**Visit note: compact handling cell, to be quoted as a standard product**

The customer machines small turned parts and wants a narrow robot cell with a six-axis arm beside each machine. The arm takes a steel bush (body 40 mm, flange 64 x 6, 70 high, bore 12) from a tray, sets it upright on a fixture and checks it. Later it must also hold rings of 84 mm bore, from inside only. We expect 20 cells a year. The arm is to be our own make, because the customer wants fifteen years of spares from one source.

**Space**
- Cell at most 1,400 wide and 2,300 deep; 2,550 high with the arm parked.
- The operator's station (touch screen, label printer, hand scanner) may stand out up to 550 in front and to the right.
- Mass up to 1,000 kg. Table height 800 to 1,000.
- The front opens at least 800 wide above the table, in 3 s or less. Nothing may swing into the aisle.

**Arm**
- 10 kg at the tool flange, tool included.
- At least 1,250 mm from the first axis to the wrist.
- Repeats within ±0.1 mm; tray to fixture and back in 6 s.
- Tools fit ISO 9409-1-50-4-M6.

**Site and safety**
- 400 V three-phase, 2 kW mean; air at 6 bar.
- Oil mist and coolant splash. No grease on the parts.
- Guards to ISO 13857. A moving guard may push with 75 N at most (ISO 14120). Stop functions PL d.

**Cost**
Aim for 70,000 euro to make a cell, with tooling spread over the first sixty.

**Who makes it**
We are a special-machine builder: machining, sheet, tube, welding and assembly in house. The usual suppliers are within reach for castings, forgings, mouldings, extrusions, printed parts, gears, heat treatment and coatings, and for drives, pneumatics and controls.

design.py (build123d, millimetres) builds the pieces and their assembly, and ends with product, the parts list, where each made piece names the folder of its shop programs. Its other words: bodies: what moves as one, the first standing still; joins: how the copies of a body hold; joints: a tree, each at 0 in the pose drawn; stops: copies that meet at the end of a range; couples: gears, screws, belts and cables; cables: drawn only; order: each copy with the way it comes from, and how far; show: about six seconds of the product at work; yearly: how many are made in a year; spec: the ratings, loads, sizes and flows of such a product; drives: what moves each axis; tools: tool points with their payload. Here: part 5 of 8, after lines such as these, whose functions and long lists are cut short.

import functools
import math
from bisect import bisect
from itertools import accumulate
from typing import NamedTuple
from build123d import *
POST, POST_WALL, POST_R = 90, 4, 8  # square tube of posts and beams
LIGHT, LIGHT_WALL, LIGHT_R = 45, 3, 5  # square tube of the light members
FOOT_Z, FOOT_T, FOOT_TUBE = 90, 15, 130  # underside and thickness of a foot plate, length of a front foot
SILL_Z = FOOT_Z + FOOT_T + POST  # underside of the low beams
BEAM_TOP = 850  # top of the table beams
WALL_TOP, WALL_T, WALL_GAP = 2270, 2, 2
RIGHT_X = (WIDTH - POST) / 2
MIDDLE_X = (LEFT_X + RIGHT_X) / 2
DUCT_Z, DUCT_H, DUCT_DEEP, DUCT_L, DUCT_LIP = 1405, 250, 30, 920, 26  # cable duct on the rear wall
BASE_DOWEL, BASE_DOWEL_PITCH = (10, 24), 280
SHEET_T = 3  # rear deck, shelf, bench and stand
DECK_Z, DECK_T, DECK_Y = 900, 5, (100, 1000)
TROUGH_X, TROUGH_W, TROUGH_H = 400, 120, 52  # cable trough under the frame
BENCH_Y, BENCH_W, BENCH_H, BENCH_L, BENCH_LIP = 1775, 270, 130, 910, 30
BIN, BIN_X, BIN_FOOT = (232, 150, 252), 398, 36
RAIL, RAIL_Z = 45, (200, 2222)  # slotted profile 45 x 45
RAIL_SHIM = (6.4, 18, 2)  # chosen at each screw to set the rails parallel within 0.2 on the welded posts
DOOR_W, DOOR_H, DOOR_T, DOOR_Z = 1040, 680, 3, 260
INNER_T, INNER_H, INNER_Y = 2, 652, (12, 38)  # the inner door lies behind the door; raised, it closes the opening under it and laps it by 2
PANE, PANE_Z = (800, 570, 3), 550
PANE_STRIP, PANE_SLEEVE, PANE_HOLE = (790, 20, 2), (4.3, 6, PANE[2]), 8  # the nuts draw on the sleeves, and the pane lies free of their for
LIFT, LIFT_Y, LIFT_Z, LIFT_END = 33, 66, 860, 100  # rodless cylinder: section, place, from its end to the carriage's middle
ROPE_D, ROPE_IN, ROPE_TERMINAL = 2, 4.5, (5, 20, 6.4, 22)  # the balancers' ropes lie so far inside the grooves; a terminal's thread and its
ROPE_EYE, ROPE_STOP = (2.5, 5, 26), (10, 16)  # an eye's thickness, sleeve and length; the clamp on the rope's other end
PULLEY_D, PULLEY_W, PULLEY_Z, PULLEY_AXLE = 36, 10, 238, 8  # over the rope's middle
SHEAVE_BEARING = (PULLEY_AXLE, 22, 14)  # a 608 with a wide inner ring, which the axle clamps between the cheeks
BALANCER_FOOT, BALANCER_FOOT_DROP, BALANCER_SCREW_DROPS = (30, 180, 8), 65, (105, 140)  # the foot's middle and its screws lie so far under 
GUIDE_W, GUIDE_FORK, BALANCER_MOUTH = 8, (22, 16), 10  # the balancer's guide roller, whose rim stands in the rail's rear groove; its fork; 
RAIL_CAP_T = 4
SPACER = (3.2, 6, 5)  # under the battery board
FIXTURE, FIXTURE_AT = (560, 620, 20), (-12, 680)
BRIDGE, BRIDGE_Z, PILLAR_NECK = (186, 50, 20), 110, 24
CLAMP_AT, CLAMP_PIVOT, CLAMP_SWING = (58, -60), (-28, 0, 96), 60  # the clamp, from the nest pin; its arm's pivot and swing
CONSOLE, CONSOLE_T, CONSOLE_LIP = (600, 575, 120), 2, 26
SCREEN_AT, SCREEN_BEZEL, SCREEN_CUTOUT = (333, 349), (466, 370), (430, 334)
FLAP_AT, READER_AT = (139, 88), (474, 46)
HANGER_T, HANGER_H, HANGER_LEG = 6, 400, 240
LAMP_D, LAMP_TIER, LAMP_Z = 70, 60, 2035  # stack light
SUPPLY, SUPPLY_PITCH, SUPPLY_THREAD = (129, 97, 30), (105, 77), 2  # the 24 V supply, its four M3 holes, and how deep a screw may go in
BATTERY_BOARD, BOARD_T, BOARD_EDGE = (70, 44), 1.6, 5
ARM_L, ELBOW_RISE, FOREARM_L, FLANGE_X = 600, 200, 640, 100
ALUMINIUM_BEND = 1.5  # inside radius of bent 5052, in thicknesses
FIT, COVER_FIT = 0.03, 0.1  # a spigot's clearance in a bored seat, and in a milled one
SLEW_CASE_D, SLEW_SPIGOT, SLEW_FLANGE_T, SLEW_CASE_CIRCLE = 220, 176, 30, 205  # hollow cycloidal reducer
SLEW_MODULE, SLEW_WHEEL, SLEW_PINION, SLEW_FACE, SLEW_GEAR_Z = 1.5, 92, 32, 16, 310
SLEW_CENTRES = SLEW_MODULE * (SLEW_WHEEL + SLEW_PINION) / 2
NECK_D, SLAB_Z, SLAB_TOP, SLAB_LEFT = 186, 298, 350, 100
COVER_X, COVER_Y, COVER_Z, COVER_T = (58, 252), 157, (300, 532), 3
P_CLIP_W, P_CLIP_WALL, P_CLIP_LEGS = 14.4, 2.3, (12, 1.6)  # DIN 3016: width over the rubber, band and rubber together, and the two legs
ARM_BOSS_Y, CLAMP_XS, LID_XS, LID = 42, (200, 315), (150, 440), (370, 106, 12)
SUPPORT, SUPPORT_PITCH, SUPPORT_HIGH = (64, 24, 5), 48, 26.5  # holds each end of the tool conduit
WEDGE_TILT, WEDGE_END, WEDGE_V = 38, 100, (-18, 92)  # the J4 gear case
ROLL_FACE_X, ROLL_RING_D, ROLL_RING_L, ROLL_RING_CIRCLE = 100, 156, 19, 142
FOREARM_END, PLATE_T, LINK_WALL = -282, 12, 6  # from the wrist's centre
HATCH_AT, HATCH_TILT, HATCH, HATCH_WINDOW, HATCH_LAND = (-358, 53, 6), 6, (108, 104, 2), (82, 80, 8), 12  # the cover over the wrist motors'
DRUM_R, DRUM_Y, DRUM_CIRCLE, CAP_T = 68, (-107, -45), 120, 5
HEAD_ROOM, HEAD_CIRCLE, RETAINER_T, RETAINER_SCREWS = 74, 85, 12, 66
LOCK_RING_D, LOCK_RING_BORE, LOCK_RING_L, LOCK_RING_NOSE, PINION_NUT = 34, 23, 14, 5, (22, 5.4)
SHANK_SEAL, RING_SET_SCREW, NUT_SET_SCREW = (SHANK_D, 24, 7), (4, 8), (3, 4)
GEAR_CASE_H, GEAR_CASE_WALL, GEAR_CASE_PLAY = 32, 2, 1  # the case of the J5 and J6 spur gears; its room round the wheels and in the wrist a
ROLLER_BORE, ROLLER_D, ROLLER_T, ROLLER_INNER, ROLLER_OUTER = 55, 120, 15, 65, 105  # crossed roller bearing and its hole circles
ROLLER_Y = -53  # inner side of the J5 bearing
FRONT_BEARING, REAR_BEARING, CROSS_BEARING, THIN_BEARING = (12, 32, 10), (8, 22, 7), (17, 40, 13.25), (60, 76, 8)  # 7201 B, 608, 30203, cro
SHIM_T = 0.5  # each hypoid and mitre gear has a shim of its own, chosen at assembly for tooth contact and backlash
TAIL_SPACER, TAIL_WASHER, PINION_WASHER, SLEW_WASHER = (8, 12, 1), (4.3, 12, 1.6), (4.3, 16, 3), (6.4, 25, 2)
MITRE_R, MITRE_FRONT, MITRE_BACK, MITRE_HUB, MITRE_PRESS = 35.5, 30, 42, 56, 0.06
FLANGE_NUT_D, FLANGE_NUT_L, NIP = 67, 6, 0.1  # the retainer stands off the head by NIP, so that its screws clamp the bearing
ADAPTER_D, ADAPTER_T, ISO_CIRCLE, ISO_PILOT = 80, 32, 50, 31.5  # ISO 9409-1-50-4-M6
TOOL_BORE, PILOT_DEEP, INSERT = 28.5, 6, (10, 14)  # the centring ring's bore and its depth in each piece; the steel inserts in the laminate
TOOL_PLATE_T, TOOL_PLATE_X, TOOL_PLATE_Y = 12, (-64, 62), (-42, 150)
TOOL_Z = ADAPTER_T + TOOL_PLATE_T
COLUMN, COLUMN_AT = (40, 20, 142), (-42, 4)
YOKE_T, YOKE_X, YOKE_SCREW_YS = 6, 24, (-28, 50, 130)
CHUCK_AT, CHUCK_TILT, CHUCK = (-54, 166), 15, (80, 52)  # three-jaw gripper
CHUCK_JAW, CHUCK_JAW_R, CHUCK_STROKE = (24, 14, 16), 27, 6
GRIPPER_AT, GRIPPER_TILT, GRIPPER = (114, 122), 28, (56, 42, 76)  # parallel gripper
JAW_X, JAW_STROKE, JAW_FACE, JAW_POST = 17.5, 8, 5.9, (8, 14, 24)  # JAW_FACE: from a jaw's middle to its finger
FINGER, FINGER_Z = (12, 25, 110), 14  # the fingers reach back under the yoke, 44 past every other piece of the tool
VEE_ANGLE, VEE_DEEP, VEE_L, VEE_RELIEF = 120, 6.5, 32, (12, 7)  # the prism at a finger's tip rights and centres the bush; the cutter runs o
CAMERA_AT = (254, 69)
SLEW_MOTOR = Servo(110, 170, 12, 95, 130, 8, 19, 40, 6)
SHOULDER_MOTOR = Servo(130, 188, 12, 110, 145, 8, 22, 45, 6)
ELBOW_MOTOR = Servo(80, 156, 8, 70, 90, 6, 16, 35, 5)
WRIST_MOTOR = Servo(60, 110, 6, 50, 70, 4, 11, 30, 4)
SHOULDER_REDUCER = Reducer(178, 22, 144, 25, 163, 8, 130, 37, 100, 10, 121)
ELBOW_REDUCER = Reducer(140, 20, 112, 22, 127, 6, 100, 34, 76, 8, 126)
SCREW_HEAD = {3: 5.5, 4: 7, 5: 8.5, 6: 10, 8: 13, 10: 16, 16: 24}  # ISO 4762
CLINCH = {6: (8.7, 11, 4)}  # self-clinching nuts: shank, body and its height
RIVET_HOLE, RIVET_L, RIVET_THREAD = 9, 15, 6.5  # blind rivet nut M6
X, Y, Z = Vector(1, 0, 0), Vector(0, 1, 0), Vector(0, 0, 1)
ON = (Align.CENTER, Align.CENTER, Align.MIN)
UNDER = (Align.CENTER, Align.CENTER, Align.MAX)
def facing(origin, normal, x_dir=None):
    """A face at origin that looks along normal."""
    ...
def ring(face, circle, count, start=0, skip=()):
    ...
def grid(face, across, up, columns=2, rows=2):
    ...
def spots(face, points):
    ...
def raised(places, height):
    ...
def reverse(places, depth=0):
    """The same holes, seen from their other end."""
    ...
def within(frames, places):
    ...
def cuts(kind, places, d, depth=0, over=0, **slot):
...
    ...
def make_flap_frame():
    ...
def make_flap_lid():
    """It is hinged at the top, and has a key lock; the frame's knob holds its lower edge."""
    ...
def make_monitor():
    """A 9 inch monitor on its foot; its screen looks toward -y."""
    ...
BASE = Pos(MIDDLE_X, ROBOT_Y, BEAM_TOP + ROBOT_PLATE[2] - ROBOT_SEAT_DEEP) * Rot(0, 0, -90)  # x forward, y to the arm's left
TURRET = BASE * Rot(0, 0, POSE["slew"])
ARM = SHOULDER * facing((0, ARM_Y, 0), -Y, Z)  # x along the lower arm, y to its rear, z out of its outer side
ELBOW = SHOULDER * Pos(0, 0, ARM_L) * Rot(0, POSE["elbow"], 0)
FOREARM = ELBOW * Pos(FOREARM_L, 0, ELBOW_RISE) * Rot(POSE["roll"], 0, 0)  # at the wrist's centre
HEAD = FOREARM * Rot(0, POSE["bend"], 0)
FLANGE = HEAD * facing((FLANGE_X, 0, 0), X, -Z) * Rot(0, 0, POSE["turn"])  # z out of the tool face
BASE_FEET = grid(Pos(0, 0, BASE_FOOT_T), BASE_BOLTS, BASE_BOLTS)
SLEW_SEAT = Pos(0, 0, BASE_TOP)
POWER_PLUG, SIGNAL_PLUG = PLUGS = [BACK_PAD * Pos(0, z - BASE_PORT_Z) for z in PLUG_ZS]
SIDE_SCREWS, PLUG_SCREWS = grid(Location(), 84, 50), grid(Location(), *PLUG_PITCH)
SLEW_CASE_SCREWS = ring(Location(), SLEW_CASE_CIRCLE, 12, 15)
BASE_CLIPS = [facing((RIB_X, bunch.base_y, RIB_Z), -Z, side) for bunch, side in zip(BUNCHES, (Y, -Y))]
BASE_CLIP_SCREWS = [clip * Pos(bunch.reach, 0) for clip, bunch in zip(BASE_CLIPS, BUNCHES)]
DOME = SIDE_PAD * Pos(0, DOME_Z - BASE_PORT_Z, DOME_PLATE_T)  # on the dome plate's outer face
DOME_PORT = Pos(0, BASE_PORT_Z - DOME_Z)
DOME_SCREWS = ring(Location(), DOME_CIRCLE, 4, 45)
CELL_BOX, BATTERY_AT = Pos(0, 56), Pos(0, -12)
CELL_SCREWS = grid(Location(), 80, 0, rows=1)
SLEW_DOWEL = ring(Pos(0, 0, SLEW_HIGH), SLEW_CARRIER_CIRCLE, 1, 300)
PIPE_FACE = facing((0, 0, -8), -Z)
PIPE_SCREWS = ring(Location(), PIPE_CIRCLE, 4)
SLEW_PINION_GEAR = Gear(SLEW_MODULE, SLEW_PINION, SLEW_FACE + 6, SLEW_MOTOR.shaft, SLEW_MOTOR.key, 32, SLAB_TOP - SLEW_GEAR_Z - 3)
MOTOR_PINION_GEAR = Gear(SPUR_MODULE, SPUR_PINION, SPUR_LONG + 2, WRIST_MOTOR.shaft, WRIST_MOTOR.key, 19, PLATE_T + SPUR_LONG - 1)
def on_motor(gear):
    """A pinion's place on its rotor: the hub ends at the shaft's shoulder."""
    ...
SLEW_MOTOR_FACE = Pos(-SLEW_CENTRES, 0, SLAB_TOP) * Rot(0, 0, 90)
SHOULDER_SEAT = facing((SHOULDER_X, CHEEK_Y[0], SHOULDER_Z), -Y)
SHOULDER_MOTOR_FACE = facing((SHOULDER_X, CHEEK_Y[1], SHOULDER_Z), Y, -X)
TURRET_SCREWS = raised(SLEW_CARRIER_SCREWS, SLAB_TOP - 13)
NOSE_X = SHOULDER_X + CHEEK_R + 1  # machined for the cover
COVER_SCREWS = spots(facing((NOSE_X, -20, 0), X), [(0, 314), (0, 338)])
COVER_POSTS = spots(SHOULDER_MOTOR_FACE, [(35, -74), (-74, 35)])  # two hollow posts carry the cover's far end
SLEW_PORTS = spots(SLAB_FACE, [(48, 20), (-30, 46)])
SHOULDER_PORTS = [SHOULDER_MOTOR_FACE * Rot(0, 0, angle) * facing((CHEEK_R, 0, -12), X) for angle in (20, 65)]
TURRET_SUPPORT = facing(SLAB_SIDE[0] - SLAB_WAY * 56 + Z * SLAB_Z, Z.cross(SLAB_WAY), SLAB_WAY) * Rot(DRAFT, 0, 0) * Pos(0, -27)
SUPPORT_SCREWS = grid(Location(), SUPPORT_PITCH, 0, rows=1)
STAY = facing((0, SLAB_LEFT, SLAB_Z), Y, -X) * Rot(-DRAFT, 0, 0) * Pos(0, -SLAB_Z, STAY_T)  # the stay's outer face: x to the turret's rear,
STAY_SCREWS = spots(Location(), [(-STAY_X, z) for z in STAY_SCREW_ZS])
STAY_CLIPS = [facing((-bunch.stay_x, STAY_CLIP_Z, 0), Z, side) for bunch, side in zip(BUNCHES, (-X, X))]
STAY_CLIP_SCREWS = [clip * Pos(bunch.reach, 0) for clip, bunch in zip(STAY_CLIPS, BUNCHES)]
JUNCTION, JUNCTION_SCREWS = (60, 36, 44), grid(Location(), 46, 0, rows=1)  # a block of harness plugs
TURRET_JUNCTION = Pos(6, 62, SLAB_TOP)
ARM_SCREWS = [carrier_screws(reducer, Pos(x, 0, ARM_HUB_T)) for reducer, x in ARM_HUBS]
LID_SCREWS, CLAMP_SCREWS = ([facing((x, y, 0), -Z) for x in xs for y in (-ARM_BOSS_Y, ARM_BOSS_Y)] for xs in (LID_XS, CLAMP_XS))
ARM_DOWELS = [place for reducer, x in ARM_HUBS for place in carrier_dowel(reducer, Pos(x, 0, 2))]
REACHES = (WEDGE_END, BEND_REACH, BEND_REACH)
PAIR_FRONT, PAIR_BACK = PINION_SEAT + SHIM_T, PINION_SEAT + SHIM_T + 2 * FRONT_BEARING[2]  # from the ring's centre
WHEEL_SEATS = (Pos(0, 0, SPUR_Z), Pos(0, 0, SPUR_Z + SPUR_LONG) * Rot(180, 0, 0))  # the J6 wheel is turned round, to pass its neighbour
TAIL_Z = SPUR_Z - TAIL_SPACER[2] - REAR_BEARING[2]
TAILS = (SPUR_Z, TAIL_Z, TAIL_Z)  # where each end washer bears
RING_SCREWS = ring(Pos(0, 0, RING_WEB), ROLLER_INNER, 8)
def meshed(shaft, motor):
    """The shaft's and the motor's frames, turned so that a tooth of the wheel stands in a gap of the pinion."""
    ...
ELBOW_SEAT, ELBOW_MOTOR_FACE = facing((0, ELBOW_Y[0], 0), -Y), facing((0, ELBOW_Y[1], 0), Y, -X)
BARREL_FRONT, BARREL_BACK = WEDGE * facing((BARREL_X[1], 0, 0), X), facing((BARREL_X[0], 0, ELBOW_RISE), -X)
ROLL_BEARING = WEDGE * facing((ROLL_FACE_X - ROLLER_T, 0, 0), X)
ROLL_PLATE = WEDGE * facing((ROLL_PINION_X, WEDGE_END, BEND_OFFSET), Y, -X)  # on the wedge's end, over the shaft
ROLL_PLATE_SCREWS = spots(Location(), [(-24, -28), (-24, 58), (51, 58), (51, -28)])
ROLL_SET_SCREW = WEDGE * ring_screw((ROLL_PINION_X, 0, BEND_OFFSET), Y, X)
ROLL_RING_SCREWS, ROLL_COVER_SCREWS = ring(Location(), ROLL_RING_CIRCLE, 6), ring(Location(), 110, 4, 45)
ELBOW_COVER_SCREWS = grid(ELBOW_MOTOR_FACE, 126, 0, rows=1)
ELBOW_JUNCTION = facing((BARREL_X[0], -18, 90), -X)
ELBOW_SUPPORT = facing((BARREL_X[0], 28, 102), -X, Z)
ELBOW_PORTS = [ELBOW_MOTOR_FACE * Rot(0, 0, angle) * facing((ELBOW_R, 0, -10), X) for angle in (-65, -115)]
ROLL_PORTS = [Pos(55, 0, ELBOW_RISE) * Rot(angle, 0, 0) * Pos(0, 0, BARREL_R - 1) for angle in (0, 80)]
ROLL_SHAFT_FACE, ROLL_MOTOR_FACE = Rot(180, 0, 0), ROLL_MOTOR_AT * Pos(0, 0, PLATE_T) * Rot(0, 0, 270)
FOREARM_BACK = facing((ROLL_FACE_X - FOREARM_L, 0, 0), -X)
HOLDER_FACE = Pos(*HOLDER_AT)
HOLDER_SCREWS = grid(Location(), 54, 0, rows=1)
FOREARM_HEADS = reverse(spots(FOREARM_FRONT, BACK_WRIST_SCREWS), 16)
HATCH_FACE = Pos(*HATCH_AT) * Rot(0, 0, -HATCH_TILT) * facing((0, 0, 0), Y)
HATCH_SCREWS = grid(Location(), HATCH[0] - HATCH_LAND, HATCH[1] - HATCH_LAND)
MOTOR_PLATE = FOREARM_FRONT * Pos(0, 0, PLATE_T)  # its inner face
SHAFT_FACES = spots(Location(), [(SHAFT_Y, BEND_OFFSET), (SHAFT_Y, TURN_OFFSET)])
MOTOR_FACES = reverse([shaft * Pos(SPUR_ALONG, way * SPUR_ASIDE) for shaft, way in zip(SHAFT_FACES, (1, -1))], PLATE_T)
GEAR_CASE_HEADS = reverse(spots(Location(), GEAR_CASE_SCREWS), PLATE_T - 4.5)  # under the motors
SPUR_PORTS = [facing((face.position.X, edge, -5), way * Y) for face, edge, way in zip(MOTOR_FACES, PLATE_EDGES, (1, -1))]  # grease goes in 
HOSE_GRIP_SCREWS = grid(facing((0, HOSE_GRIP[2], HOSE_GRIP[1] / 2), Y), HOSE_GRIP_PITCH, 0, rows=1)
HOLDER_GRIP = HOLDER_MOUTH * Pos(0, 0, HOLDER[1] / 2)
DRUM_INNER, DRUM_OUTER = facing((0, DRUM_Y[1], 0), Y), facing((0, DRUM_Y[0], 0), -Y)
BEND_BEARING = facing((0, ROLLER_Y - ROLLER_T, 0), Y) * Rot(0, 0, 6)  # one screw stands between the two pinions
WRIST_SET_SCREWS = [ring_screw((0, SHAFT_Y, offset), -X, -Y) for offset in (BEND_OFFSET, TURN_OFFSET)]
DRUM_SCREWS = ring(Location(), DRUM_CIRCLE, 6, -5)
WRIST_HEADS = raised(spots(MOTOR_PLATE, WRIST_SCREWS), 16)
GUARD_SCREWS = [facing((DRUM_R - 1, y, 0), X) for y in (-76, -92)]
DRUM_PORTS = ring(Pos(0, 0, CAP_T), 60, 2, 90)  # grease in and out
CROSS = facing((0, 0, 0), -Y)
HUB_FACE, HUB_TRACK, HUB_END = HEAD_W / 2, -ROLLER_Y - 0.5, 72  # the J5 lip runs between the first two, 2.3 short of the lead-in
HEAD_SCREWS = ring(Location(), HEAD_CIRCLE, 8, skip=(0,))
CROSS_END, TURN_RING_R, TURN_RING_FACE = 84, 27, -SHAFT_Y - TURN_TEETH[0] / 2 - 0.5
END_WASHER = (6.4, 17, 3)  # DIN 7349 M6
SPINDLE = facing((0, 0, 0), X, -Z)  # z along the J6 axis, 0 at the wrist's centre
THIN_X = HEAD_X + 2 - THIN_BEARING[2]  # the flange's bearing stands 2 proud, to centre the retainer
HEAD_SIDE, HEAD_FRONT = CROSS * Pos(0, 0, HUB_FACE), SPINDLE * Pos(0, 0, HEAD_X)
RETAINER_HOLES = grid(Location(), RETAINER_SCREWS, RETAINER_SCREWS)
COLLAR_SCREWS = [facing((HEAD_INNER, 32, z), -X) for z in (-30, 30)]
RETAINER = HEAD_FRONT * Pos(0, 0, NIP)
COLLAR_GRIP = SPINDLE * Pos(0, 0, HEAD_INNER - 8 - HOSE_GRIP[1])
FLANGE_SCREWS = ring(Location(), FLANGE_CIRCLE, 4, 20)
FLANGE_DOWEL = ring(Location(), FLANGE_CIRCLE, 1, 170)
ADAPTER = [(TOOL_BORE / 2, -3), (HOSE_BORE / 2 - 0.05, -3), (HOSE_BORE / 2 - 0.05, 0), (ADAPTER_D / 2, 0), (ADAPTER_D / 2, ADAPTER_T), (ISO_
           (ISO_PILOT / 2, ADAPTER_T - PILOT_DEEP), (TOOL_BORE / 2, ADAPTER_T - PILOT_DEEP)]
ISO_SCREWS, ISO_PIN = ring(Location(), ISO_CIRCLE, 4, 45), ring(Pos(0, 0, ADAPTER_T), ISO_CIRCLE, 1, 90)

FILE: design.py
PILOT_RING = [(TOOL_BORE / 2, -PILOT_DEEP), ((ISO_PILOT - FIT) / 2, -PILOT_DEEP), ((ISO_PILOT - FIT) / 2, PILOT_DEEP - 0.2), (TOOL_BORE / 2, PILOT_DEEP - 0.2)]
ADAPTER_GRIP, WASHER = 16, (6.4, 12, 1.6)  # ISO 7089 M6
ADAPTER_SEATS = raised(FLANGE_SCREWS, ADAPTER_GRIP)
ADAPTER_CUTS = (bolt_holes(ADAPTER_SEATS, 6, ADAPTER_GRIP) + cuts("sink", ADAPTER_SEATS, 13, over=ADAPTER_T - ADAPTER_GRIP)
                + cuts("tap", raised(ISO_SCREWS, ADAPTER_T), INSERT[0], INSERT[1] + 3) + cuts("ream", reverse(FLANGE_DOWEL) + ISO_PIN, 6.02, 9))


def make_tool_adapter():
    """Insulates the tool from the arm; its outer face has the pilot, pin hole and four threads of ISO 9409-1-50-4-M6."""
    with BuildPart() as adapter:
        turned(ADAPTER)
        machine(ADAPTER_CUTS)
    return adapter.part


def make_pilot_ring():
    """Centres the tool plate on the adapter."""
    with BuildPart() as pilot:
        turned(PILOT_RING, 0.4)
    return pilot.part


COLUMN_SCREWS = spots(Location(), [(COLUMN_AT[0] - 12, COLUMN_AT[1]), (COLUMN_AT[0] + 6, COLUMN_AT[1])])
YOKE_SCREWS = spots(Pos(0, 0, TOOL_Z), [(YOKE_X + 28, y) for y in YOKE_SCREW_YS])
YOKE_DOWELS = spots(Pos(0, 0, TOOL_Z), [(YOKE_X + 28, y) for y in (0, 100)])
TOOL_PLATE_CUTS = (bolt_holes(raised(ISO_SCREWS, TOOL_Z), 6, TOOL_PLATE_T) + bolt_holes(reverse(raised(COLUMN_SCREWS, ADAPTER_T + 6)), 5, 6, 6) + cuts("thread", YOKE_SCREWS, 6, TOOL_PLATE_T)
                   + cuts("seat", facing((0, 0, ADAPTER_T), -Z), ISO_PILOT, PILOT_DEEP) + cuts("ream", reverse(ISO_PIN) + YOKE_DOWELS, 6, 8))


def make_tool_plate():
    (x0, x1), (y0, y1) = TOOL_PLATE_X, TOOL_PLATE_Y
    with BuildPart() as plate:
        with BuildSketch(Plane.XY.offset(ADAPTER_T)) as outline:
            Polygon((x0, y0), (x1, y0), (x1, y1), (YOKE_X - 6, y1), (YOKE_X - 6, 60), (0, -y0), (x0, -y0), align=None)
            fillet(outline.vertices(), 8)
            Circle(TOOL_BORE / 2, mode=Mode.SUBTRACT)
        extrude(amount=TOOL_PLATE_T)
        machine(TOOL_PLATE_CUTS)
    return plate.part


SCANNER_SCREWS = [facing((0, -COLUMN[1] / 2, z), -Y) for z in (40, 115)]
COLUMN_CUTS = cuts("tap", reverse([Pos(-COLUMN_AT[0], -COLUMN_AT[1]) * screw for screw in COLUMN_SCREWS]), 5, 13) + bolt_holes(SCANNER_SCREWS, 5, COLUMN[1])
LINE_SCANNER_HOLES = cuts("tap", raised(SCANNER_SCREWS, -COLUMN[1]), 5, 12)


def make_tool_column():
    with BuildPart() as column:
        Box(*COLUMN, align=ON)
        machine(COLUMN_CUTS)
    return column.part


def make_line_scanner():
    with BuildPart() as scanner:
        with Locations((0, COLUMN[1] / 2 + 14, 14)):
            Box(COLUMN[0] + 8, 28, COLUMN[2] - 18, align=ON)
        chamfer(scanner.edges(), 2)
        machine(LINE_SCANNER_HOLES)
    return scanner.part


YOKE_FACE = facing((YOKE_X, 0, 0), -X, Y)  # the yoke's front; x to the arm's left, y up
CHUCK_FACE = YOKE_FACE * Pos(CHUCK_AT[0], -CHUCK_AT[1]) * Rot(0, 0, -CHUCK_TILT)
GRIPPER_FACE = YOKE_FACE * Pos(GRIPPER_AT[0], -GRIPPER_AT[1]) * Rot(0, 0, -GRIPPER_TILT)
CAMERA_FACE = YOKE_FACE * Pos(CAMERA_AT[0], -CAMERA_AT[1]) * Rot(0, 0, 30)
CHUCK_SCREWS, GRIPPER_SCREWS, CAMERA_SCREWS = (reverse(grid(Location(), *size)) for size in ((36, 36), (26, 40), (16, 0, 2, 1)))
CHUCK_HOLES, GRIPPER_HOLES, CAMERA_HOLES = cuts("tap", CHUCK_SCREWS, 5, 10), cuts("tap", GRIPPER_SCREWS, 5, 10), cuts("tap", CAMERA_SCREWS, 3, 8)
YOKE_HEADS = {5: raised(within(CHUCK_FACE, CHUCK_SCREWS) + within(GRIPPER_FACE, GRIPPER_SCREWS), YOKE_T), 3: raised(within(CAMERA_FACE, CAMERA_SCREWS), YOKE_T), 6: raised(YOKE_SCREWS, YOKE_T)}
YOKE_CUTS = [cut for screw, heads in YOKE_HEADS.items() for cut in bolt_holes(heads, screw, YOKE_T)] + cuts("ream", raised(YOKE_DOWELS[:1], YOKE_T), 6.02, YOKE_T)
YOKE_SLOT = dowel_slots(reverse([YOKE_DOWELS[1] * Rot(0, 0, 90)]), 6, YOKE_T + 0.5)


def make_gripper_yoke():
    y0, y1 = TOOL_PLATE_Y
    with BuildPart() as yoke:
        extrude(folded([(YOKE_X, TOOL_Z + 20), (YOKE_X, TOOL_Z), (TOOL_PLATE_X[1], TOOL_Z)], YOKE_T, Plane.XZ.offset(-y0), ALUMINIUM_BEND), amount=y1 - y0, dir=Y)
        with BuildSketch(Plane.YZ.offset(YOKE_X)) as outline:
            Polygon((y0, TOOL_Z + 15), (y1, TOOL_Z + 15), (y1, 82), (152, 100), (158, 122), (172, 120), (232, 78), (236, 66), (262, 50), (274, 72), (250, 88), (178, 140),
                    (138, 140), (118, 162), (78, 140), (108, 74), (-14, 74), (-24, 138), (-22, 196), (-86, 190), (-78, 130), (-54, 114), (y0, 76), align=None)
            fillet(outline.vertices().filter_by(lambda v: v.X > y1 + 1 or v.Y > TOOL_Z + 16), 3)
        extrude(amount=YOKE_T, dir=X)
        machine(YOKE_CUTS + YOKE_SLOT)
    return yoke.part


CHUCK_JAWS = ring(Pos(0, 0, CHUCK[1]), 2 * CHUCK_JAW_R, 3, 90)  # x outward


def cover_screws(places):
    """The sunk M3 heads in the face of a bought unit."""
    with Locations(places):
        add(make_sleeve(SCREW_HEAD[3], SCREW_HEAD[3] + 1, 2, 0), rotation=(180, 0, 0), mode=Mode.SUBTRACT)
    with BuildSketch(*places, mode=Mode.PRIVATE) as sockets:
        RegularPolygon(1.25, 6, major_radius=False)
    extrude(sockets.sketch, amount=-1.5, mode=Mode.SUBTRACT)


def make_chuck():
    """A three-jaw gripper that opens inside a bore; its jaws run in T-slots round a sprung pusher, which is drawn fixed"""
    side, high = CHUCK
    with BuildPart() as chuck:
        with BuildSketch() as outline:
            Rectangle(side, side)
            chamfer(outline.vertices(), 12)
        extrude(amount=high)
        with Locations((0, 0, high)):
            Cylinder(26, 4, align=ON)
        with Locations(within(CHUCK_JAWS, [Pos(CHUCK_STROKE / 2, 0)])):
            Box(CHUCK_JAW[0] + CHUCK_STROKE + 1, CHUCK_JAW[1] + 0.2, 5, align=ON, mode=Mode.SUBTRACT)
            Box(10 + CHUCK_STROKE, 8.1, 4, align=UNDER, mode=Mode.SUBTRACT)
            with Locations((0, 0, -6)):
                Box(10 + CHUCK_STROKE, 14.1, 4.1, mode=Mode.SUBTRACT)
        cover_screws(ring(Pos(0, 0, high + 4), 38, 3, 30))
        machine(CHUCK_HOLES + cuts("pocket", Pos(0, 0, high + 4), 22, 14) + cuts("pocket", ring(Pos(0, 0, high), 68, 3, 30), 8, 6))
    return chuck.part


def make_chuck_jaw():
    with BuildPart() as jaw:
        Box(*CHUCK_JAW, align=ON)
        Box(10, 8, 5, align=UNDER)
        with Locations((0, 0, -6)):
            Box(10, 14, 4)
    return jaw.part


def make_gripper_body():
    """A parallel gripper; its two jaws run in T-slots across its lower end."""
    wide, deep, long = GRIPPER
    with BuildPart() as gripper:
        Box(wide, long, deep, align=ON)
        chamfer(gripper.edges().filter_by(Axis.Y), 4)
        with Locations(grid(Pos(0, -long / 2, deep / 2), 2 * JAW_X - JAW_STROKE, 0, rows=1)):
            Box(JAW_STROKE + 11.8, 6, 14.1, align=(Align.CENTER, Align.MIN, Align.CENTER), mode=Mode.SUBTRACT)
            with Locations((0, 9)):
                Box(JAW_STROKE + 11.8, 8.1, 22.1, mode=Mode.SUBTRACT)
        with Locations(grid(Pos(0, 12, deep), 18, 0, rows=1)):  # the jaw sensors' grooves
            Box(4, long - 24, 3, align=UNDER, mode=Mode.SUBTRACT)
        with Locations((0, 18 - long / 2, deep)):  # the seam of the jaws' cover, and its screws
            Box(wide, 0.8, 0.6, align=UNDER, mode=Mode.SUBTRACT)
        cover_screws(grid(Pos(0, 0, deep), wide - 18, long - 14))
        machine(GRIPPER_HOLES)
    return gripper.part


JAWS = [GRIPPER_FACE * facing((way * JAW_X, -GRIPPER[2] / 2, GRIPPER[1] / 2), -Y, way * X) for way in (-1, 1)]  # x outward, z along the jaw's post
FINGER_SCREWS = [facing((JAW_FACE, 0, FINGER_Z + way * 4.5), X) for way in (-1, 1)]
JAW_HOLES = cuts("thread", FINGER_SCREWS, 4, JAW_POST[0])
FINGER_SEATS = [facing((JAW_FACE, way * JAW_POST[1] / 2, FINGER_Z), -way * Y, X) for way in (-1, 1)]  # one piece serves both jaws
FINGER_CUTS = bolt_holes(reverse(within(FINGER_SEATS[0].inverse(), FINGER_SCREWS)), 4, FINGER[0])


def make_jaw():
    with BuildPart() as jaw:
        with Locations((0, 0, -9)):
            Box(11.8, 22, 8)
        with Locations((0, 0, -6)):
            Box(11.8, 14, 7, align=ON)
        with Locations((JAW_FACE - JAW_POST[0] / 2, 0, 0)):
            Box(*JAW_POST, align=ON)
        machine(JAW_HOLES)
    return jaw.part

def make_finger():
    """It lies along z, with its inner face on x = 0."""
    half = VEE_DEEP * math.tan(math.radians(VEE_ANGLE / 2))
    with BuildPart() as finger:
        Box(*FINGER, align=(Align.MIN, Align.CENTER, Align.MIN))
        with BuildSketch(Plane.XY.offset(FINGER[2])):
            Polygon((0, -half), (VEE_DEEP, 0), (0, half), align=None)
        extrude(amount=-VEE_L, mode=Mode.SUBTRACT)
        with Locations((0, 0, FINGER[2] - VEE_L)):
            Box(VEE_RELIEF[1], FINGER[1], VEE_RELIEF[0], align=(Align.MIN, Align.CENTER, Align.MAX), mode=Mode.SUBTRACT)
        machine(FINGER_CUTS)
    return finger.part


# ============================================================================ where the pieces stand

LAMP = Pos(RIGHT_X, -LAMP_D / 2 - 8, LAMP_Z)
PANEL, FLAP = FACE * Pos(*SCREEN_AT), FACE * Pos(*FLAP_AT)
STOP, RESET, START, SIGNAL, KEY, READER = spots(FACE, BUTTONS_AT)
BIN_AT = Pos(BIN_X, BENCH_Y - 50, BEAM_TOP + SHEET_T + BENCH_H)
POST_TOPS = [Pos(place.position.X, place.position.Y, POST_TOP) for place in (LEFT_POST, RIGHT_POST, *MID_POSTS, *REAR_POSTS)]
FOOT_ENDS = reverse(FOOT_TUBES) + raised(FOOT_TUBES, FOOT_TUBE)
BATTERY = BASE * DOME * BATTERY_AT
RAIL_SHIMS = within(LEFT_POST, LEFT_POST_SCREWS) + within(RIGHT_POST, RIGHT_POST_SCREWS)
CLAMP_ARM = FIXTURE_FACE * CLAMP_UNIT * CLAMP_HINGE * Rot(0, 0, -CLAMP_SWING)

SLEW_ROTOR = TURRET * Pos(-SLEW_CENTRES, 0, SLAB_TOP) * Rot(0, 0, 180 / SLEW_PINION)
SLEW_INPUT = TURRET * SLEW_SEAT * Rot(0, 0, 180)
BIG_MOTORS = {"Slew": (SLEW_MOTOR, TURRET * SLEW_MOTOR_FACE), "Shoulder": (SHOULDER_MOTOR, TURRET * SHOULDER_MOTOR_FACE), "Elbow": (ELBOW_MOTOR, ELBOW * ELBOW_MOTOR_FACE)}
WRIST_MOTORS = [ELBOW * ROLL_PLATE * ROLL_MOTOR_FACE, *within(FOREARM * MOTOR_PLATE, MOTOR_FACES)]  # roll, bend, turn
SHAFTS, ROTORS = zip(*map(meshed, [ELBOW * ROLL_PLATE * ROLL_SHAFT_FACE, *within(FOREARM * MOTOR_PLATE, SHAFT_FACES)], WRIST_MOTORS))
RING_CENTRES = [shaft * Pos(0, 0, reach) for shaft, reach in zip(SHAFTS, REACHES)]
WHEELS = [shaft * WHEEL_SEATS[k] for shaft, k in zip(SHAFTS, (0, 0, 1))]
FRONT_BEARINGS = within(RING_CENTRES, [Pos(0, 0, -PAIR_FRONT - k * FRONT_BEARING[2]) for k in (1, 2)])
PAIR_BACKS = reverse(RING_CENTRES, PAIR_BACK)
REAR_BEARINGS = raised(SHAFTS[1:], TAIL_Z)
MOTOR_PINIONS, SLEW_PINION_AT = [rotor * on_motor(MOTOR_PINION_GEAR) for rotor in ROTORS], SLEW_ROTOR * on_motor(SLEW_PINION_GEAR)
TAIL_ENDS = reverse([shaft * Pos(0, 0, tail) for shaft, tail in zip(SHAFTS, TAILS)] + MOTOR_PINIONS)  # three wheels, then three pinions
OUTER_RINGS = [ELBOW * ROLL_BEARING, FOREARM * BEND_BEARING]
INNER_RINGS = [FOREARM * FOREARM_BACK * Rot(0, 0, WEDGE_TILT), HEAD * CROSS * Pos(0, 0, -ROLLER_Y)]
CROSS_BEARINGS = [HEAD * CROSS * Pos(0, 0, MITRE_BACK), HEAD * CROSS * facing((0, 0, HUB_END), -Z)]
THIN_AT = HEAD * SPINDLE * Pos(0, 0, THIN_X)
GEAR_CASE = FOREARM * MOTOR_PLATE
SHANK_SEALS = raised(PAIR_BACKS[1:], LOCK_RING_L - SHANK_SEAL[2]) + within(GEAR_CASE, raised(SHAFT_FACES, GEAR_CASE_H - SHANK_SEAL[2]))
RING_SET_SCREWS = [ELBOW * ROLL_SET_SCREW, *within(FOREARM, WRIST_SET_SCREWS)]
HOSE_GRIPS = [FOREARM * HOLDER_FACE * HOLDER_GRIP, HEAD * COLLAR_GRIP]
TURN_SPINDLE, TOOL_COLUMN = FLANGE * Pos(0, 0, -FLANGE_X), FLANGE * Pos(*COLUMN_AT, TOOL_Z)
FLANGE_NUT = TURN_SPINDLE * Pos(0, 0, THIN_X - FLANGE_NUT_L)
JUNCTIONS = [TURRET * TURRET_JUNCTION, ELBOW * ELBOW_JUNCTION]
SUPPORTS = [TURRET * TURRET_SUPPORT, ELBOW * ELBOW_SUPPORT]
POWER_CLIPS, SIGNAL_CLIPS = zip(within(BASE, BASE_CLIPS), within(TURRET * STAY, STAY_CLIPS))
HUB_DOWELS = within(TURRET * SLEW_SEAT, SLEW_DOWEL) + within(ARM, ARM_DOWELS)
FINGERS = [FLANGE * jaw * seat for jaw, seat in zip(JAWS, FINGER_SEATS)]
DOWEL_L, TOOL_DOWEL_L = 26, 14
TOOL_DOWELS = within(FLANGE, raised(FLANGE_DOWEL, -TOOL_DOWEL_L / 2) + raised(ISO_PIN, 8 - TOOL_DOWEL_L) + raised(YOKE_DOWELS, -8))
GREASE_PLUGS = raised(within(TURRET, SLEW_PORTS + SHOULDER_PORTS) + within(ELBOW, ELBOW_PORTS + ROLL_PORTS) + within(FOREARM * DRUM_OUTER, DRUM_PORTS)
                      + within(GEAR_CASE, SPUR_PORTS), -0.5)
EARTH_STUDS = [facing((-250, CROSS_YS[1] + POST / 2, WALL_ZS[0]), Y), FACE * CASE_FLOOR * Pos(520, 130) * Rot(0, 0, 180), FACE * facing((570, 120, -CONSOLE_T), -Z, Y),
               SHELF * Pos(-390, 110)]  # frame, case, front, shelf


def nuts_in(d, *hosts):
    """The copy and the place of each hole of diameter d; a host is (name, its places, its features)."""
    return [(f"{name}-{k}", place * cut.place, cut.depth) for name, places, features in hosts for k, place in enumerate(places, 1) for cut in features if cut.d == d]


def clinched(rows):
    return [(host, reverse([place], depth)[0]) for host, place, depth in rows]


NUTS = {  # every thread in a tube or sheet that is thinner than its screw
    "Rivet nut": [(host, place) for host, place, _ in nuts_in(
        RIVET_HOLE, ("Left post", [LEFT_POST], LEFT_POST_CUTS), ("Right post", [RIGHT_POST], RIGHT_POST_CUTS), ("Rear post", REAR_POSTS, REAR_POST_CUTS), ("Side beam", SIDE_BEAMS, SIDE_BEAM_CUTS),
        ("Top rail", TOP_RAILS, TOP_RAIL_CUTS), ("Cross beam", CROSS_BEAMS, CROSS_BEAM_CUTS), ("Bearer", BEARERS, BEARER_CUTS))],
    "Clinch nut": clinched(nuts_in(CLINCH[6][0], ("Shelf", [SHELF], SHELF_CUTS), ("Rear deck", [REAR_DECK], REAR_DECK_CUTS), ("Deck", [DECK], DECK_CUTS), ("Tray stand", [STAND], STAND_CUTS))),
}


def nuts(name, piece):
    return [place * piece for _, place in NUTS[name]]


class Screws(NamedTuple):
    standard: str
    d: int
    length: int
    body: str
    heads: list


def cap(d, length, body, frames, heads, grip=0):
    return Screws("ISO4762", d, length, body, raised(within(frames, heads), grip))


def button(d, length, body, frames, heads, grip=0):
    return Screws("ISO7380", d, length, body, raised(within(frames, heads), grip))


def sunk(d, length, body, frames, heads, grip=0):
    return Screws("ISO10642", d, length, body, raised(within(frames, heads), grip))


SCREWS = {  # those in the metal of the arm and the tool go in with medium threadlocker, which also seals the threads that reach a grease room; none is used near the pane
    "Side wall screw": button(6, 20, "frame", SIDE_WALLS, SIDE_WALL_SCREWS),
    "Rear wall screw": button(6, 20, "frame", REAR_WALL, REAR_WALL_SCREWS),
    "Duct screw": button(5, 12, "frame", REAR_WALL, DUCT_SCREWS, WALL_T),
    "Shelf screw": button(6, 20, "frame", SHELF, SHELF_SCREWS),
    "Controller screw": cap(6, 12, "frame", SHELF * CABINET_AT, CABINET_SCREWS, 3),
    "Air unit screw": cap(6, 12, "frame", within(SHELF, AIR_UNITS), AIR_SCREWS, 3),
    "Rear deck screw": button(6, 20, "frame", REAR_DECK, REAR_DECK_SCREWS),
    "Bench screw": button(6, 12, "frame", BENCH, BENCH_SCREWS),
    "Deck screw": button(6, 20, "frame", DECK, DECK_SCREWS),
    "Apron screw": button(5, 10, "frame", APRON, APRON_SCREWS),
    "Pillar screw": cap(8, 35, "frame", FIXTURE_FACE, reverse(PILLARS, FIXTURE[2])),
    "Fixture screw": cap(6, 30, "frame", FIXTURE_FACE, FIXTURE_SCREWS),
    "Clamp unit screw": cap(6, 20, "frame", FIXTURE_FACE * CLAMP_UNIT, CLAMP_UNIT_SCREWS, 6),
    "Tray screw": cap(6, 45, "frame", TRAY_FACE, TRAY_HOLES),
    "Rail screw": button(6, 50, "frame", RAILS, RAIL_HEADS),
    "Pulley head screw": cap(8, 20, "frame", RAILS, [Pos(0, 0, RAIL_L + 8)]),
    "Sheave screw": button(PULLEY_AXLE, 40, "frame", raised(RAILS, RAIL_L), [SHEAVE_SCREW]),
    "Balancer screw": cap(5, 20, "frame", BALANCERS, BALANCER_SCREWS, BALANCER_FOOT[2]),
    "Lift screw": cap(6, 50, "frame", RIGHT_POST, LIFT_SCREWS, LIFT),
    "Rail cap screw": button(8, 20, "frame", RAILS, reverse([Location()], RAIL_CAP_T)),
    "Guard scanner screw": cap(4, 70, "frame", GUARD_SCANNER_AT, GUARD_SCANNER_HEADS),
    "Door switch screw": cap(5, 40, "frame", INTERLOCK_AT, INTERLOCK_HEADS),
    "Actuator screw": sunk(4, 12, "door", DOOR * ACTUATOR_AT, ACTUATOR_SCREWS, SHEET_T),
    "Door screw": button(6, 16, "door", DOOR, STRIP_SCREWS + [screw for screw in DOOR_SCREWS if screw.position.X > 0]),
    "Pane screw": button(4, 14, "door", DOOR, PANE_HOLES),
    "Bracket screw": button(5, 16, "door", DOOR, BRACKET_HOLES),
    "Inner door screw": button(6, 16, "inner door", Location(), INNER_SCREWS),
    "Pulley screw": button(5, 8, "inner door", PULLEY, PULLEY_SCREWS, INNER_T),
    "Carriage screw": cap(5, 12, "inner door", CARRIAGE, CARRIAGE_SCREWS, INNER_T),
    "Hanger screw": cap(6, 25, "frame", RIGHT_POST, HANGER_SCREWS, HANGER_T),
    "Case screw": button(6, 8, "frame", FACE, CASE_HANGER_SCREWS),
    "Unit screw": button(4, 10, "frame", FACE, UNIT_SCREWS),
    "Handle screw": button(5, 8, "frame", FACE, reverse(HANDLE_SCREWS), CONSOLE_T),
    "Supply screw": button(3, CONSOLE_T + SUPPLY_THREAD, "frame", FACE * SUPPLY_AT, SUPPLY_SCREWS, CONSOLE_T),
    "Panel screw": button(4, 6, "frame", PANEL, reverse(PANEL_SCREWS), CONSOLE_T),
    "Flap screw": cap(4, 20, "frame", FLAP, FLAP_SCREWS, 14),
    "Front screw": button(5, 12, "frame", FACE, FRONT_SCREWS),
    "Lamp screw": cap(4, 12, "frame", RIGHT_POST, LAMP_SCREWS, 6),
    "Clip screw": button(4, 8, "frame", RIGHT_POST, CLIP_SCREWS, 2),
    "Base screw": cap(16, 45, "frame", BASE, BASE_FEET),
    "Connector screw": cap(4, 16, "frame", within(BASE, PLUGS), PLUG_SCREWS, 5),
    "Dome plate screw": cap(6, 16, "frame", BASE * DOME * DOME_PORT, SIDE_SCREWS),
    "Cell box screw": cap(3, 8, "frame", BASE * DOME * CELL_BOX, CELL_SCREWS, 3),
    "Battery board screw": cap(3, 10, "frame", BATTERY, board_screws(BATTERY_BOARD), SPACER[2] + BOARD_T),
    "Dome screw": cap(5, 12, "frame", BASE * DOME, DOME_SCREWS, 6),
    "Base clip screw": button(5, 10, "frame", BASE, BASE_CLIP_SCREWS, P_CLIP_LEGS[1]),
    "Slew pipe screw": cap(4, 12, "frame", BASE * SLEW_SEAT * PIPE_FACE, PIPE_SCREWS, 5),
    "Slew case screw": cap(8, 45, "frame", BASE * SLEW_SEAT, SLEW_CASE_SCREWS, SLEW_FLANGE_T),
    "Turret screw": cap(8, 80, "turret", TURRET, TURRET_SCREWS),
    "Slew motor screw": cap(8, 25, "turret", TURRET, motor_screws(SLEW_MOTOR, SLEW_MOTOR_FACE), SLEW_MOTOR.flange),
    "Shoulder motor screw": cap(8, 25, "turret", TURRET, motor_screws(SHOULDER_MOTOR, SHOULDER_MOTOR_FACE), SHOULDER_MOTOR.flange),
    "Shoulder case screw": cap(8, 35, "turret", TURRET, case_screws(SHOULDER_REDUCER, SHOULDER_SEAT), SHOULDER_REDUCER.flange),
    "Shoulder cover screw": button(5, 16, "turret", TURRET, COVER_SCREWS, COVER_X[1] - NOSE_X),
    "Cover post screw": cap(5, 20, "turret", TURRET, COVER_POSTS, 10),
    "Turret junction screw": cap(4, 10, "turret", JUNCTIONS[0], JUNCTION_SCREWS, 4),
    "Turret support screw": button(6, 16, "turret", SUPPORTS[0], SUPPORT_SCREWS, SUPPORT[2]),
    "Stay screw": button(6, 16, "turret", TURRET * STAY, STAY_SCREWS),
    "Stay clip screw": button(5, 10, "turret", TURRET * STAY, STAY_CLIP_SCREWS, P_CLIP_LEGS[1]),
    "Slew pinion screw": button(6, 16, "slew rotor", SLEW_PINION_AT, reverse([Location()]), SLEW_WASHER[2]),
    "Shoulder input screw": cap(SHOULDER_MOTOR.key, 30, "shoulder rotor", TURRET * SHOULDER_MOTOR_FACE, input_screw(SHOULDER_MOTOR)),
    "Elbow input screw": cap(ELBOW_MOTOR.key, 25, "elbow rotor", ELBOW * ELBOW_MOTOR_FACE, input_screw(ELBOW_MOTOR)),
    "Shoulder hub screw": cap(10, 40, "lower arm", ARM, ARM_SCREWS[0]),
    "Elbow hub screw": cap(8, 35, "lower arm", ARM, ARM_SCREWS[1]),
    "Lid screw": cap(5, 16, "lower arm", ARM, LID_SCREWS, LID[2] - 6),
    "Conduit clamp screw": cap(5, 30, "lower arm", ARM, CLAMP_SCREWS, LID[2] + 6),
    "Elbow case screw": cap(6, 30, "elbow", ELBOW, case_screws(ELBOW_REDUCER, ELBOW_SEAT), ELBOW_REDUCER.flange),
    "Elbow motor screw": cap(6, 16, "elbow", ELBOW, motor_screws(ELBOW_MOTOR, ELBOW_MOTOR_FACE), ELBOW_MOTOR.flange),
    "Elbow cover screw": cap(4, 16, "elbow", ELBOW, ELBOW_COVER_SCREWS, 10),
    "Elbow junction screw": cap(4, 10, "elbow", JUNCTIONS[1], JUNCTION_SCREWS, 4),
    "Elbow support screw": button(6, 16, "elbow", SUPPORTS[1], SUPPORT_SCREWS, SUPPORT[2]),

    "Roll bearing screw": cap(5, 16, "elbow", OUTER_RINGS[0], ROLLER_SCREWS),
    "Roll ring screw": cap(4, 20, "elbow", ELBOW * BARREL_FRONT, ROLL_RING_SCREWS, ROLL_RING_L - 5),
    "Roll plate screw": cap(5, 20, "elbow", ELBOW * ROLL_PLATE, ROLL_PLATE_SCREWS, PLATE_T),
    "Roll motor screw": cap(4, 16, "elbow", WRIST_MOTORS[0], motor_screws(WRIST_MOTOR), WRIST_MOTOR.flange),
    "Roll cover screw": cap(4, 12, "elbow", ELBOW * BARREL_BACK, ROLL_COVER_SCREWS, CAP_T),
    "Wheel screw": button(4, 10, "", Location(), TAIL_ENDS[:3], TAIL_WASHER[2]),  # these two are listed with their shafts
    "Pinion screw": button(4, 16, "", Location(), TAIL_ENDS[3:], PINION_WASHER[2]),
    "Roll gear screw": cap(5, 30, "forearm", INNER_RINGS[0], RING_SCREWS, ROLLER_T + SHIM_T),
    "Wrist motor screw": cap(4, 16, "forearm", WRIST_MOTORS[1:], motor_screws(WRIST_MOTOR), WRIST_MOTOR.flange),
    "Wrist arm screw": cap(6, 40, "forearm", FOREARM, WRIST_HEADS),
    "Forearm screw": cap(6, 40, "forearm", FOREARM, FOREARM_HEADS),
    "Holder screw": cap(5, 20, "forearm", FOREARM * HOLDER_FACE, HOLDER_SCREWS, 10),
    "Holder cap screw": cap(4, 16, "forearm", HOSE_GRIPS[0], HOSE_GRIP_SCREWS),
    "Hatch screw": button(4, 10, "forearm", FOREARM * HATCH_FACE, HATCH_SCREWS, HATCH[2]),
    "Gear case screw": cap(4, 16, "forearm", GEAR_CASE, GEAR_CASE_HEADS),
    "Bend bearing screw": cap(5, 16, "forearm", OUTER_RINGS[1], ROLLER_SCREWS),
    "Drum cap screw": button(4, 12, "forearm", FOREARM * DRUM_OUTER, DRUM_SCREWS, CAP_T),
    "Guard screw": button(4, 10, "forearm", FOREARM, GUARD_SCREWS, 5),
    "Bend gear screw": cap(5, 30, "head", INNER_RINGS[1], RING_SCREWS, ROLLER_T + SHIM_T),
    "Bend hub screw": cap(4, 12, "head", HEAD * HEAD_SIDE, HEAD_SCREWS, 3.6),
    "Cross shaft screw": button(6, 16, "cross shaft", HEAD * CROSS, [Pos(0, 0, CROSS_END)], END_WASHER[2]),
    "Retainer screw": cap(4, 20, "head", HEAD * RETAINER, RETAINER_HOLES, RETAINER_T),
    "Collar screw": button(4, 12, "head", HEAD, COLLAR_SCREWS, 7),
    "Collar cap screw": cap(4, 16, "head", HOSE_GRIPS[1], HOSE_GRIP_SCREWS),
    "Adapter screw": cap(6, 25, "flange", FLANGE, ADAPTER_SEATS, WASHER[2]),
    "Tool plate screw": cap(6, 25, "flange", FLANGE, ISO_SCREWS, TOOL_Z),
    "Column screw": cap(5, 16, "flange", FLANGE, reverse(raised(COLUMN_SCREWS, ADAPTER_T + 6))),
    "Scanner screw": cap(5, 30, "flange", TOOL_COLUMN, SCANNER_SCREWS),
    "Yoke screw": cap(6, 16, "flange", FLANGE, YOKE_HEADS[6]),
    "Gripper screw": cap(5, 12, "flange", FLANGE, YOKE_HEADS[5]),
    "Camera screw": cap(3, 10, "flange", FLANGE, YOKE_HEADS[3]),
    "Right finger screw": cap(4, 20, "right jaw", FLANGE * JAWS[0], FINGER_SCREWS, FINGER[0]),
    "Left finger screw": cap(4, 20, "left jaw", FLANGE * JAWS[1], FINGER_SCREWS, FINGER[0]),
}


def each(places, piece):
    return [place * piece for place in places]


def screws(name):
    return each(SCREWS[name].heads, make_screw(*SCREWS[name][:3]))


if __name__ == "__main__":
    assembly = Compound(children=[
        LEFT_POST * make_left_post(),  # Left post-1
        RIGHT_POST * make_right_post(),  # Right post-1
        *each(MID_POSTS, make_middle_post()),  # Middle post
        *each(REAR_POSTS, make_rear_post()),  # Rear post
        *each(FOOT_TUBES, make_foot_tube()),  # Foot tube
        *each(raised(FEET, FOOT_Z), make_foot_plate()),  # Foot plate
        *each(SIDE_BEAMS, make_side_beam()),  # Side beam
        *each(TOP_RAILS, make_top_rail()),  # Top rail
        *each(FRONT_BEAMS, make_front_beam()),  # Front beam
        UPRIGHT * make_upright(),  # Upright-1
        *each(CROSS_BEAMS, make_cross_beam()),  # Cross beam
        *each(BEARERS, make_bearer()),  # Bearer
        Pos(BASE.position) * ROBOT_FACE.inverse() * make_robot_plate(),  # Robot plate-1
        *each(within(BASE, raised(BASE_DOWELS, -BASE_DOWEL[1] / 2)), make_dowel(*BASE_DOWEL)),  # Base dowel
        Pos(TROUGH_X, POST - LIGHT, SILL_Z) * make_trough(),  # Trough-1
        *each(POST_TOPS + FOOT_ENDS, make_plug(POST, POST_WALL, POST_R)),  # Post plug
        UPRIGHT * Pos(0, 0, WALL_TOP - BEAM_TOP) * make_plug(LIGHT, LIGHT_WALL, LIGHT_R),  # Upright plug-1
        *each(FEET, make_foot_stud()),  # Foot stud
        *each(FEET, make_foot_pad()),  # Foot pad
        *each(reverse(raised(FEET, FOOT_Z)), make_nut(16, 24, 14.8)),  # Foot nut
        *nuts("Rivet nut", make_rivet_nut()),  # Rivet nut
        *nuts("Clinch nut", make_clinch_nut(6)),  # Clinch nut
        *each(EARTH_STUDS, make_weld_stud()),  # Earth stud
        *each(raised(EARTH_STUDS, 1), make_ring_terminal()),  # Earth terminal
        *each(raised(EARTH_STUDS, 1.8), make_lock_nut(5)),  # Earth nut
        *each(SIDE_WALLS, make_side_wall()),  # Side wall
        REAR_WALL * make_rear_wall(),  # Rear wall-1
        REAR_WALL * facing((0, 0, DUCT_Z), -Y) * make_rear_duct(),  # Rear duct-1
        *each(reverse(within(REAR_WALL, DUCT_SCREWS), WALL_T), make_nut(5, 8, 4.7)),  # Duct nut
        SHELF * make_shelf(),  # Shelf-1
        SHELF * CABINET_AT * make_controller(),  # Controller-1
        SHELF * VALVES_AT * make_air_unit((90, 70, 60)),  # Valve block-1
        SHELF * DUMP_AT * make_air_unit((76, 50, 120)),  # Dump valve-1
        SHELF * REGULATOR_AT * make_air_unit((84, 50, 160)),  # Air regulator-1
        REAR_DECK * make_rear_deck(),  # Rear deck-1
        Pos(MIDDLE_X + DECK_PORT[0], DECK_PORT[1], BEAM_TOP + SHEET_T) * make_edge_trim(),  # Edge trim-1
        BENCH * make_bench(),  # Bench-1
        BIN_AT * make_bin(),  # Bin-1
        BIN_AT * make_bin_feet(),  # Bin feet-1
        DECK * make_deck(),  # Deck-1
        APRON * make_apron(),  # Apron-1
        FIXTURE_FACE * make_fixture_plate(),  # Fixture plate-1
        *each(within(FIXTURE_FACE, raised(FIXTURE_DOWELS, -FIXTURE[2] - DECK_T)), make_dowel(6, FIXTURE_DOWEL_L)),  # Fixture dowel
        *each(within(FIXTURE_FACE, PILLARS), make_pillar()),  # Pillar
        FIXTURE_FACE * CENTRE_PIN * Pos(0, 0, BRIDGE_Z + BRIDGE[2]) * make_bridge(),  # Bridge-1
        FIXTURE_FACE * CENTRE_PIN * Pos(0, 0, BRIDGE_Z + BRIDGE[2]) * make_nest_pin(),  # Nest pin-1
        FIXTURE_FACE * CLAMP_UNIT * make_clamp_unit(),  # Fixture clamp-1
        CLAMP_ARM * make_clamp_arm(),  # Clamp arm-1
        STAND * make_tray_stand(),  # Tray stand-1
        *each(within(STAND, TRAY_BARS), make_tray_bar()),  # Tray bar
        TRAY_FACE * make_tray(),  # Tray-1

        *each(RAILS, make_door_rail()),  # Door rail
        *each(RAIL_SHIMS, make_sleeve(*RAIL_SHIM, 0)),  # Rail shim
        *each(raised(RAILS, RAIL_L), make_pulley_head()),  # Pulley head
        *each(SHEAVES, make_sheave()),  # Sheave
        *each(raised(SHEAVES, -SHEAVE_BEARING[2] / 2), make_inner_ring(*SHEAVE_BEARING)),  # Sheave hub
        *each(BALANCERS, make_balancer_case()),  # Balancer
        *each(within(BALANCERS, [GUIDE]), make_pulley(GUIDE_W)),  # Guide roller
        *each(RAILS, make_rail_cap()),  # Rail cap
        *each(SLIDERS, make_door_buffer(DOOR_Z - RAIL_Z[0])),  # Door buffer
        *each(TOP_BUFFERS, make_door_buffer(RAIL_Z[1] - TOP_BUFFERS[0].position.Z, ROPE_TERMINAL[2] + 1)),  # Top buffer
        *each(SLIDERS + INNER_SLIDERS, make_slider()),  # Slider
        *each(ROPE_SEATS, make_rope_terminal()),  # Rope terminal
        DOOR * make_door(),  # Door-1
        DOOR * STRIP_AT * make_door_strip(),  # Door strip-1
        DOOR * Pos(0, PANE_Z, -DOOR_T) * make_pane(),  # Pane-1
        *each(reverse(within(DOOR, PANE_HOLES), DOOR_T), make_sleeve(*PANE_SLEEVE, 0)),  # Pane sleeve
        *each(PANE_STRIPS, make_pane_strip()),  # Pane strip
        *each(reverse(within(DOOR, PANE_HOLES), DOOR_T + PANE[2] + PANE_STRIP[2]), make_lock_nut(4)),  # Pane nut
        *each(raised(BRACKET_NUTS[:1], ROPE_EYE[0]) + BRACKET_NUTS[1:], make_lock_nut(5)),  # Bracket nut
        DOOR * make_door_bracket(),  # Door bracket-1
        BRACKET_NUTS[0] * make_rope_eye(),  # Rope eye-1
        APRON * ROPE_HOLE * make_sleeve(ROPE_D, *ROPE_STOP),  # Rope stop-1
        Location() * make_inner_door(),  # Inner door-1
        PULLEY * make_pulley_holder(),  # Pulley holder-1
        PULLEY * make_pulley(),  # Pulley-1
        LIFT_FACE * make_lift_barrel(),  # Lift barrel-1
        CARRIAGE * make_lift_carriage(),  # Lift carriage-1
        GUARD_SCANNER_AT * make_guard_scanner(),  # Guard scanner-1
        INTERLOCK_AT * make_door_switch(),  # Door switch-1
        BOLT * make_lock_bolt(),  # Lock bolt-1
        *each(HAMMER_NUTS, make_hammer_nut()),  # Hammer nut
        DOOR * ACTUATOR_AT * make_door_actuator(),  # Door actuator-1

        Location() * make_console_hanger(),  # Console hanger-1
        FACE * CASE * make_console_case(),  # Console case-1
        *each(within(FACE, FRONT_BOSSES), make_front_boss()),  # Front boss
        FACE * CONSOLE_MID * Pos(0, 0, -CONSOLE_T) * make_console_gasket(),  # Console gasket-1
        FACE * FRONT * make_console_front(),  # Console front-1
        FACE * HANDLE * make_console_handle(),  # Console handle-1
        FACE * HANDLE * Pos(0, 0, CONSOLE[1] - 10) * make_handle_plug(),  # Handle plug-1
        FACE * CASE_PORTS[0] * make_grommet(*GROMMETS[0], CONSOLE_T),  # Conduit grommet-1
        *each(within(FACE, CASE_PORTS[1:]), make_grommet(*GROMMETS[1], CONSOLE_T)),  # Grommet
        FACE * HANDLE * make_touch_pen(),  # Touch pen-1
        PANEL * make_panel_case(),  # Panel PC-1
        PANEL * make_panel_frame(),  # Panel frame-1
        PANEL * Pos(-6, -2, 10) * make_screen(376, 270),  # Panel screen-1
        STOP * make_square_bezel(56, 56),  # Stop collar-1
        STOP * Pos(0, 0, 8) * make_mushroom(),  # Stop button-1
        STOP * make_contact_block(),  # Stop contacts-1
        RESET * make_bezel(56, 10),  # Reset collar-1
        RESET * Pos(0, 0, 10) * make_button_cap(),  # Reset button-1
        RESET * make_contact_block(),  # Reset contacts-1
        START * make_bezel(36, 10),  # Start collar-1
        START * Pos(0, 0, 10) * make_button_cap(),  # Start button-1
        START * make_contact_block(),  # Start contacts-1
        SIGNAL * make_bezel(36, 10),  # Light collar-1
        SIGNAL * Pos(0, 0, 10) * make_button_cap(),  # Light button-1
        SIGNAL * make_contact_block(),  # Light contacts-1
        KEY * make_bezel(36, 10),  # Mode collar-1
        KEY * Pos(0, 0, 10) * make_panel_key(),  # Mode key-1
        KEY * make_contact_block(),  # Mode contacts-1
        READER * make_square_bezel(32, 44),  # Service socket-1
        READER * make_contact_block(),  # Service socket back-1
        FLAP * make_flap_frame(),  # Flap frame-1
        FLAP * make_flap_lid(),  # Flap lid-1
        *each(reverse(within(FLAP, FLAP_SCREWS), CONSOLE_T), make_nut(4, 7, 3.2)),  # Flap nut
        FACE * MONITOR * make_monitor(),  # Monitor-1
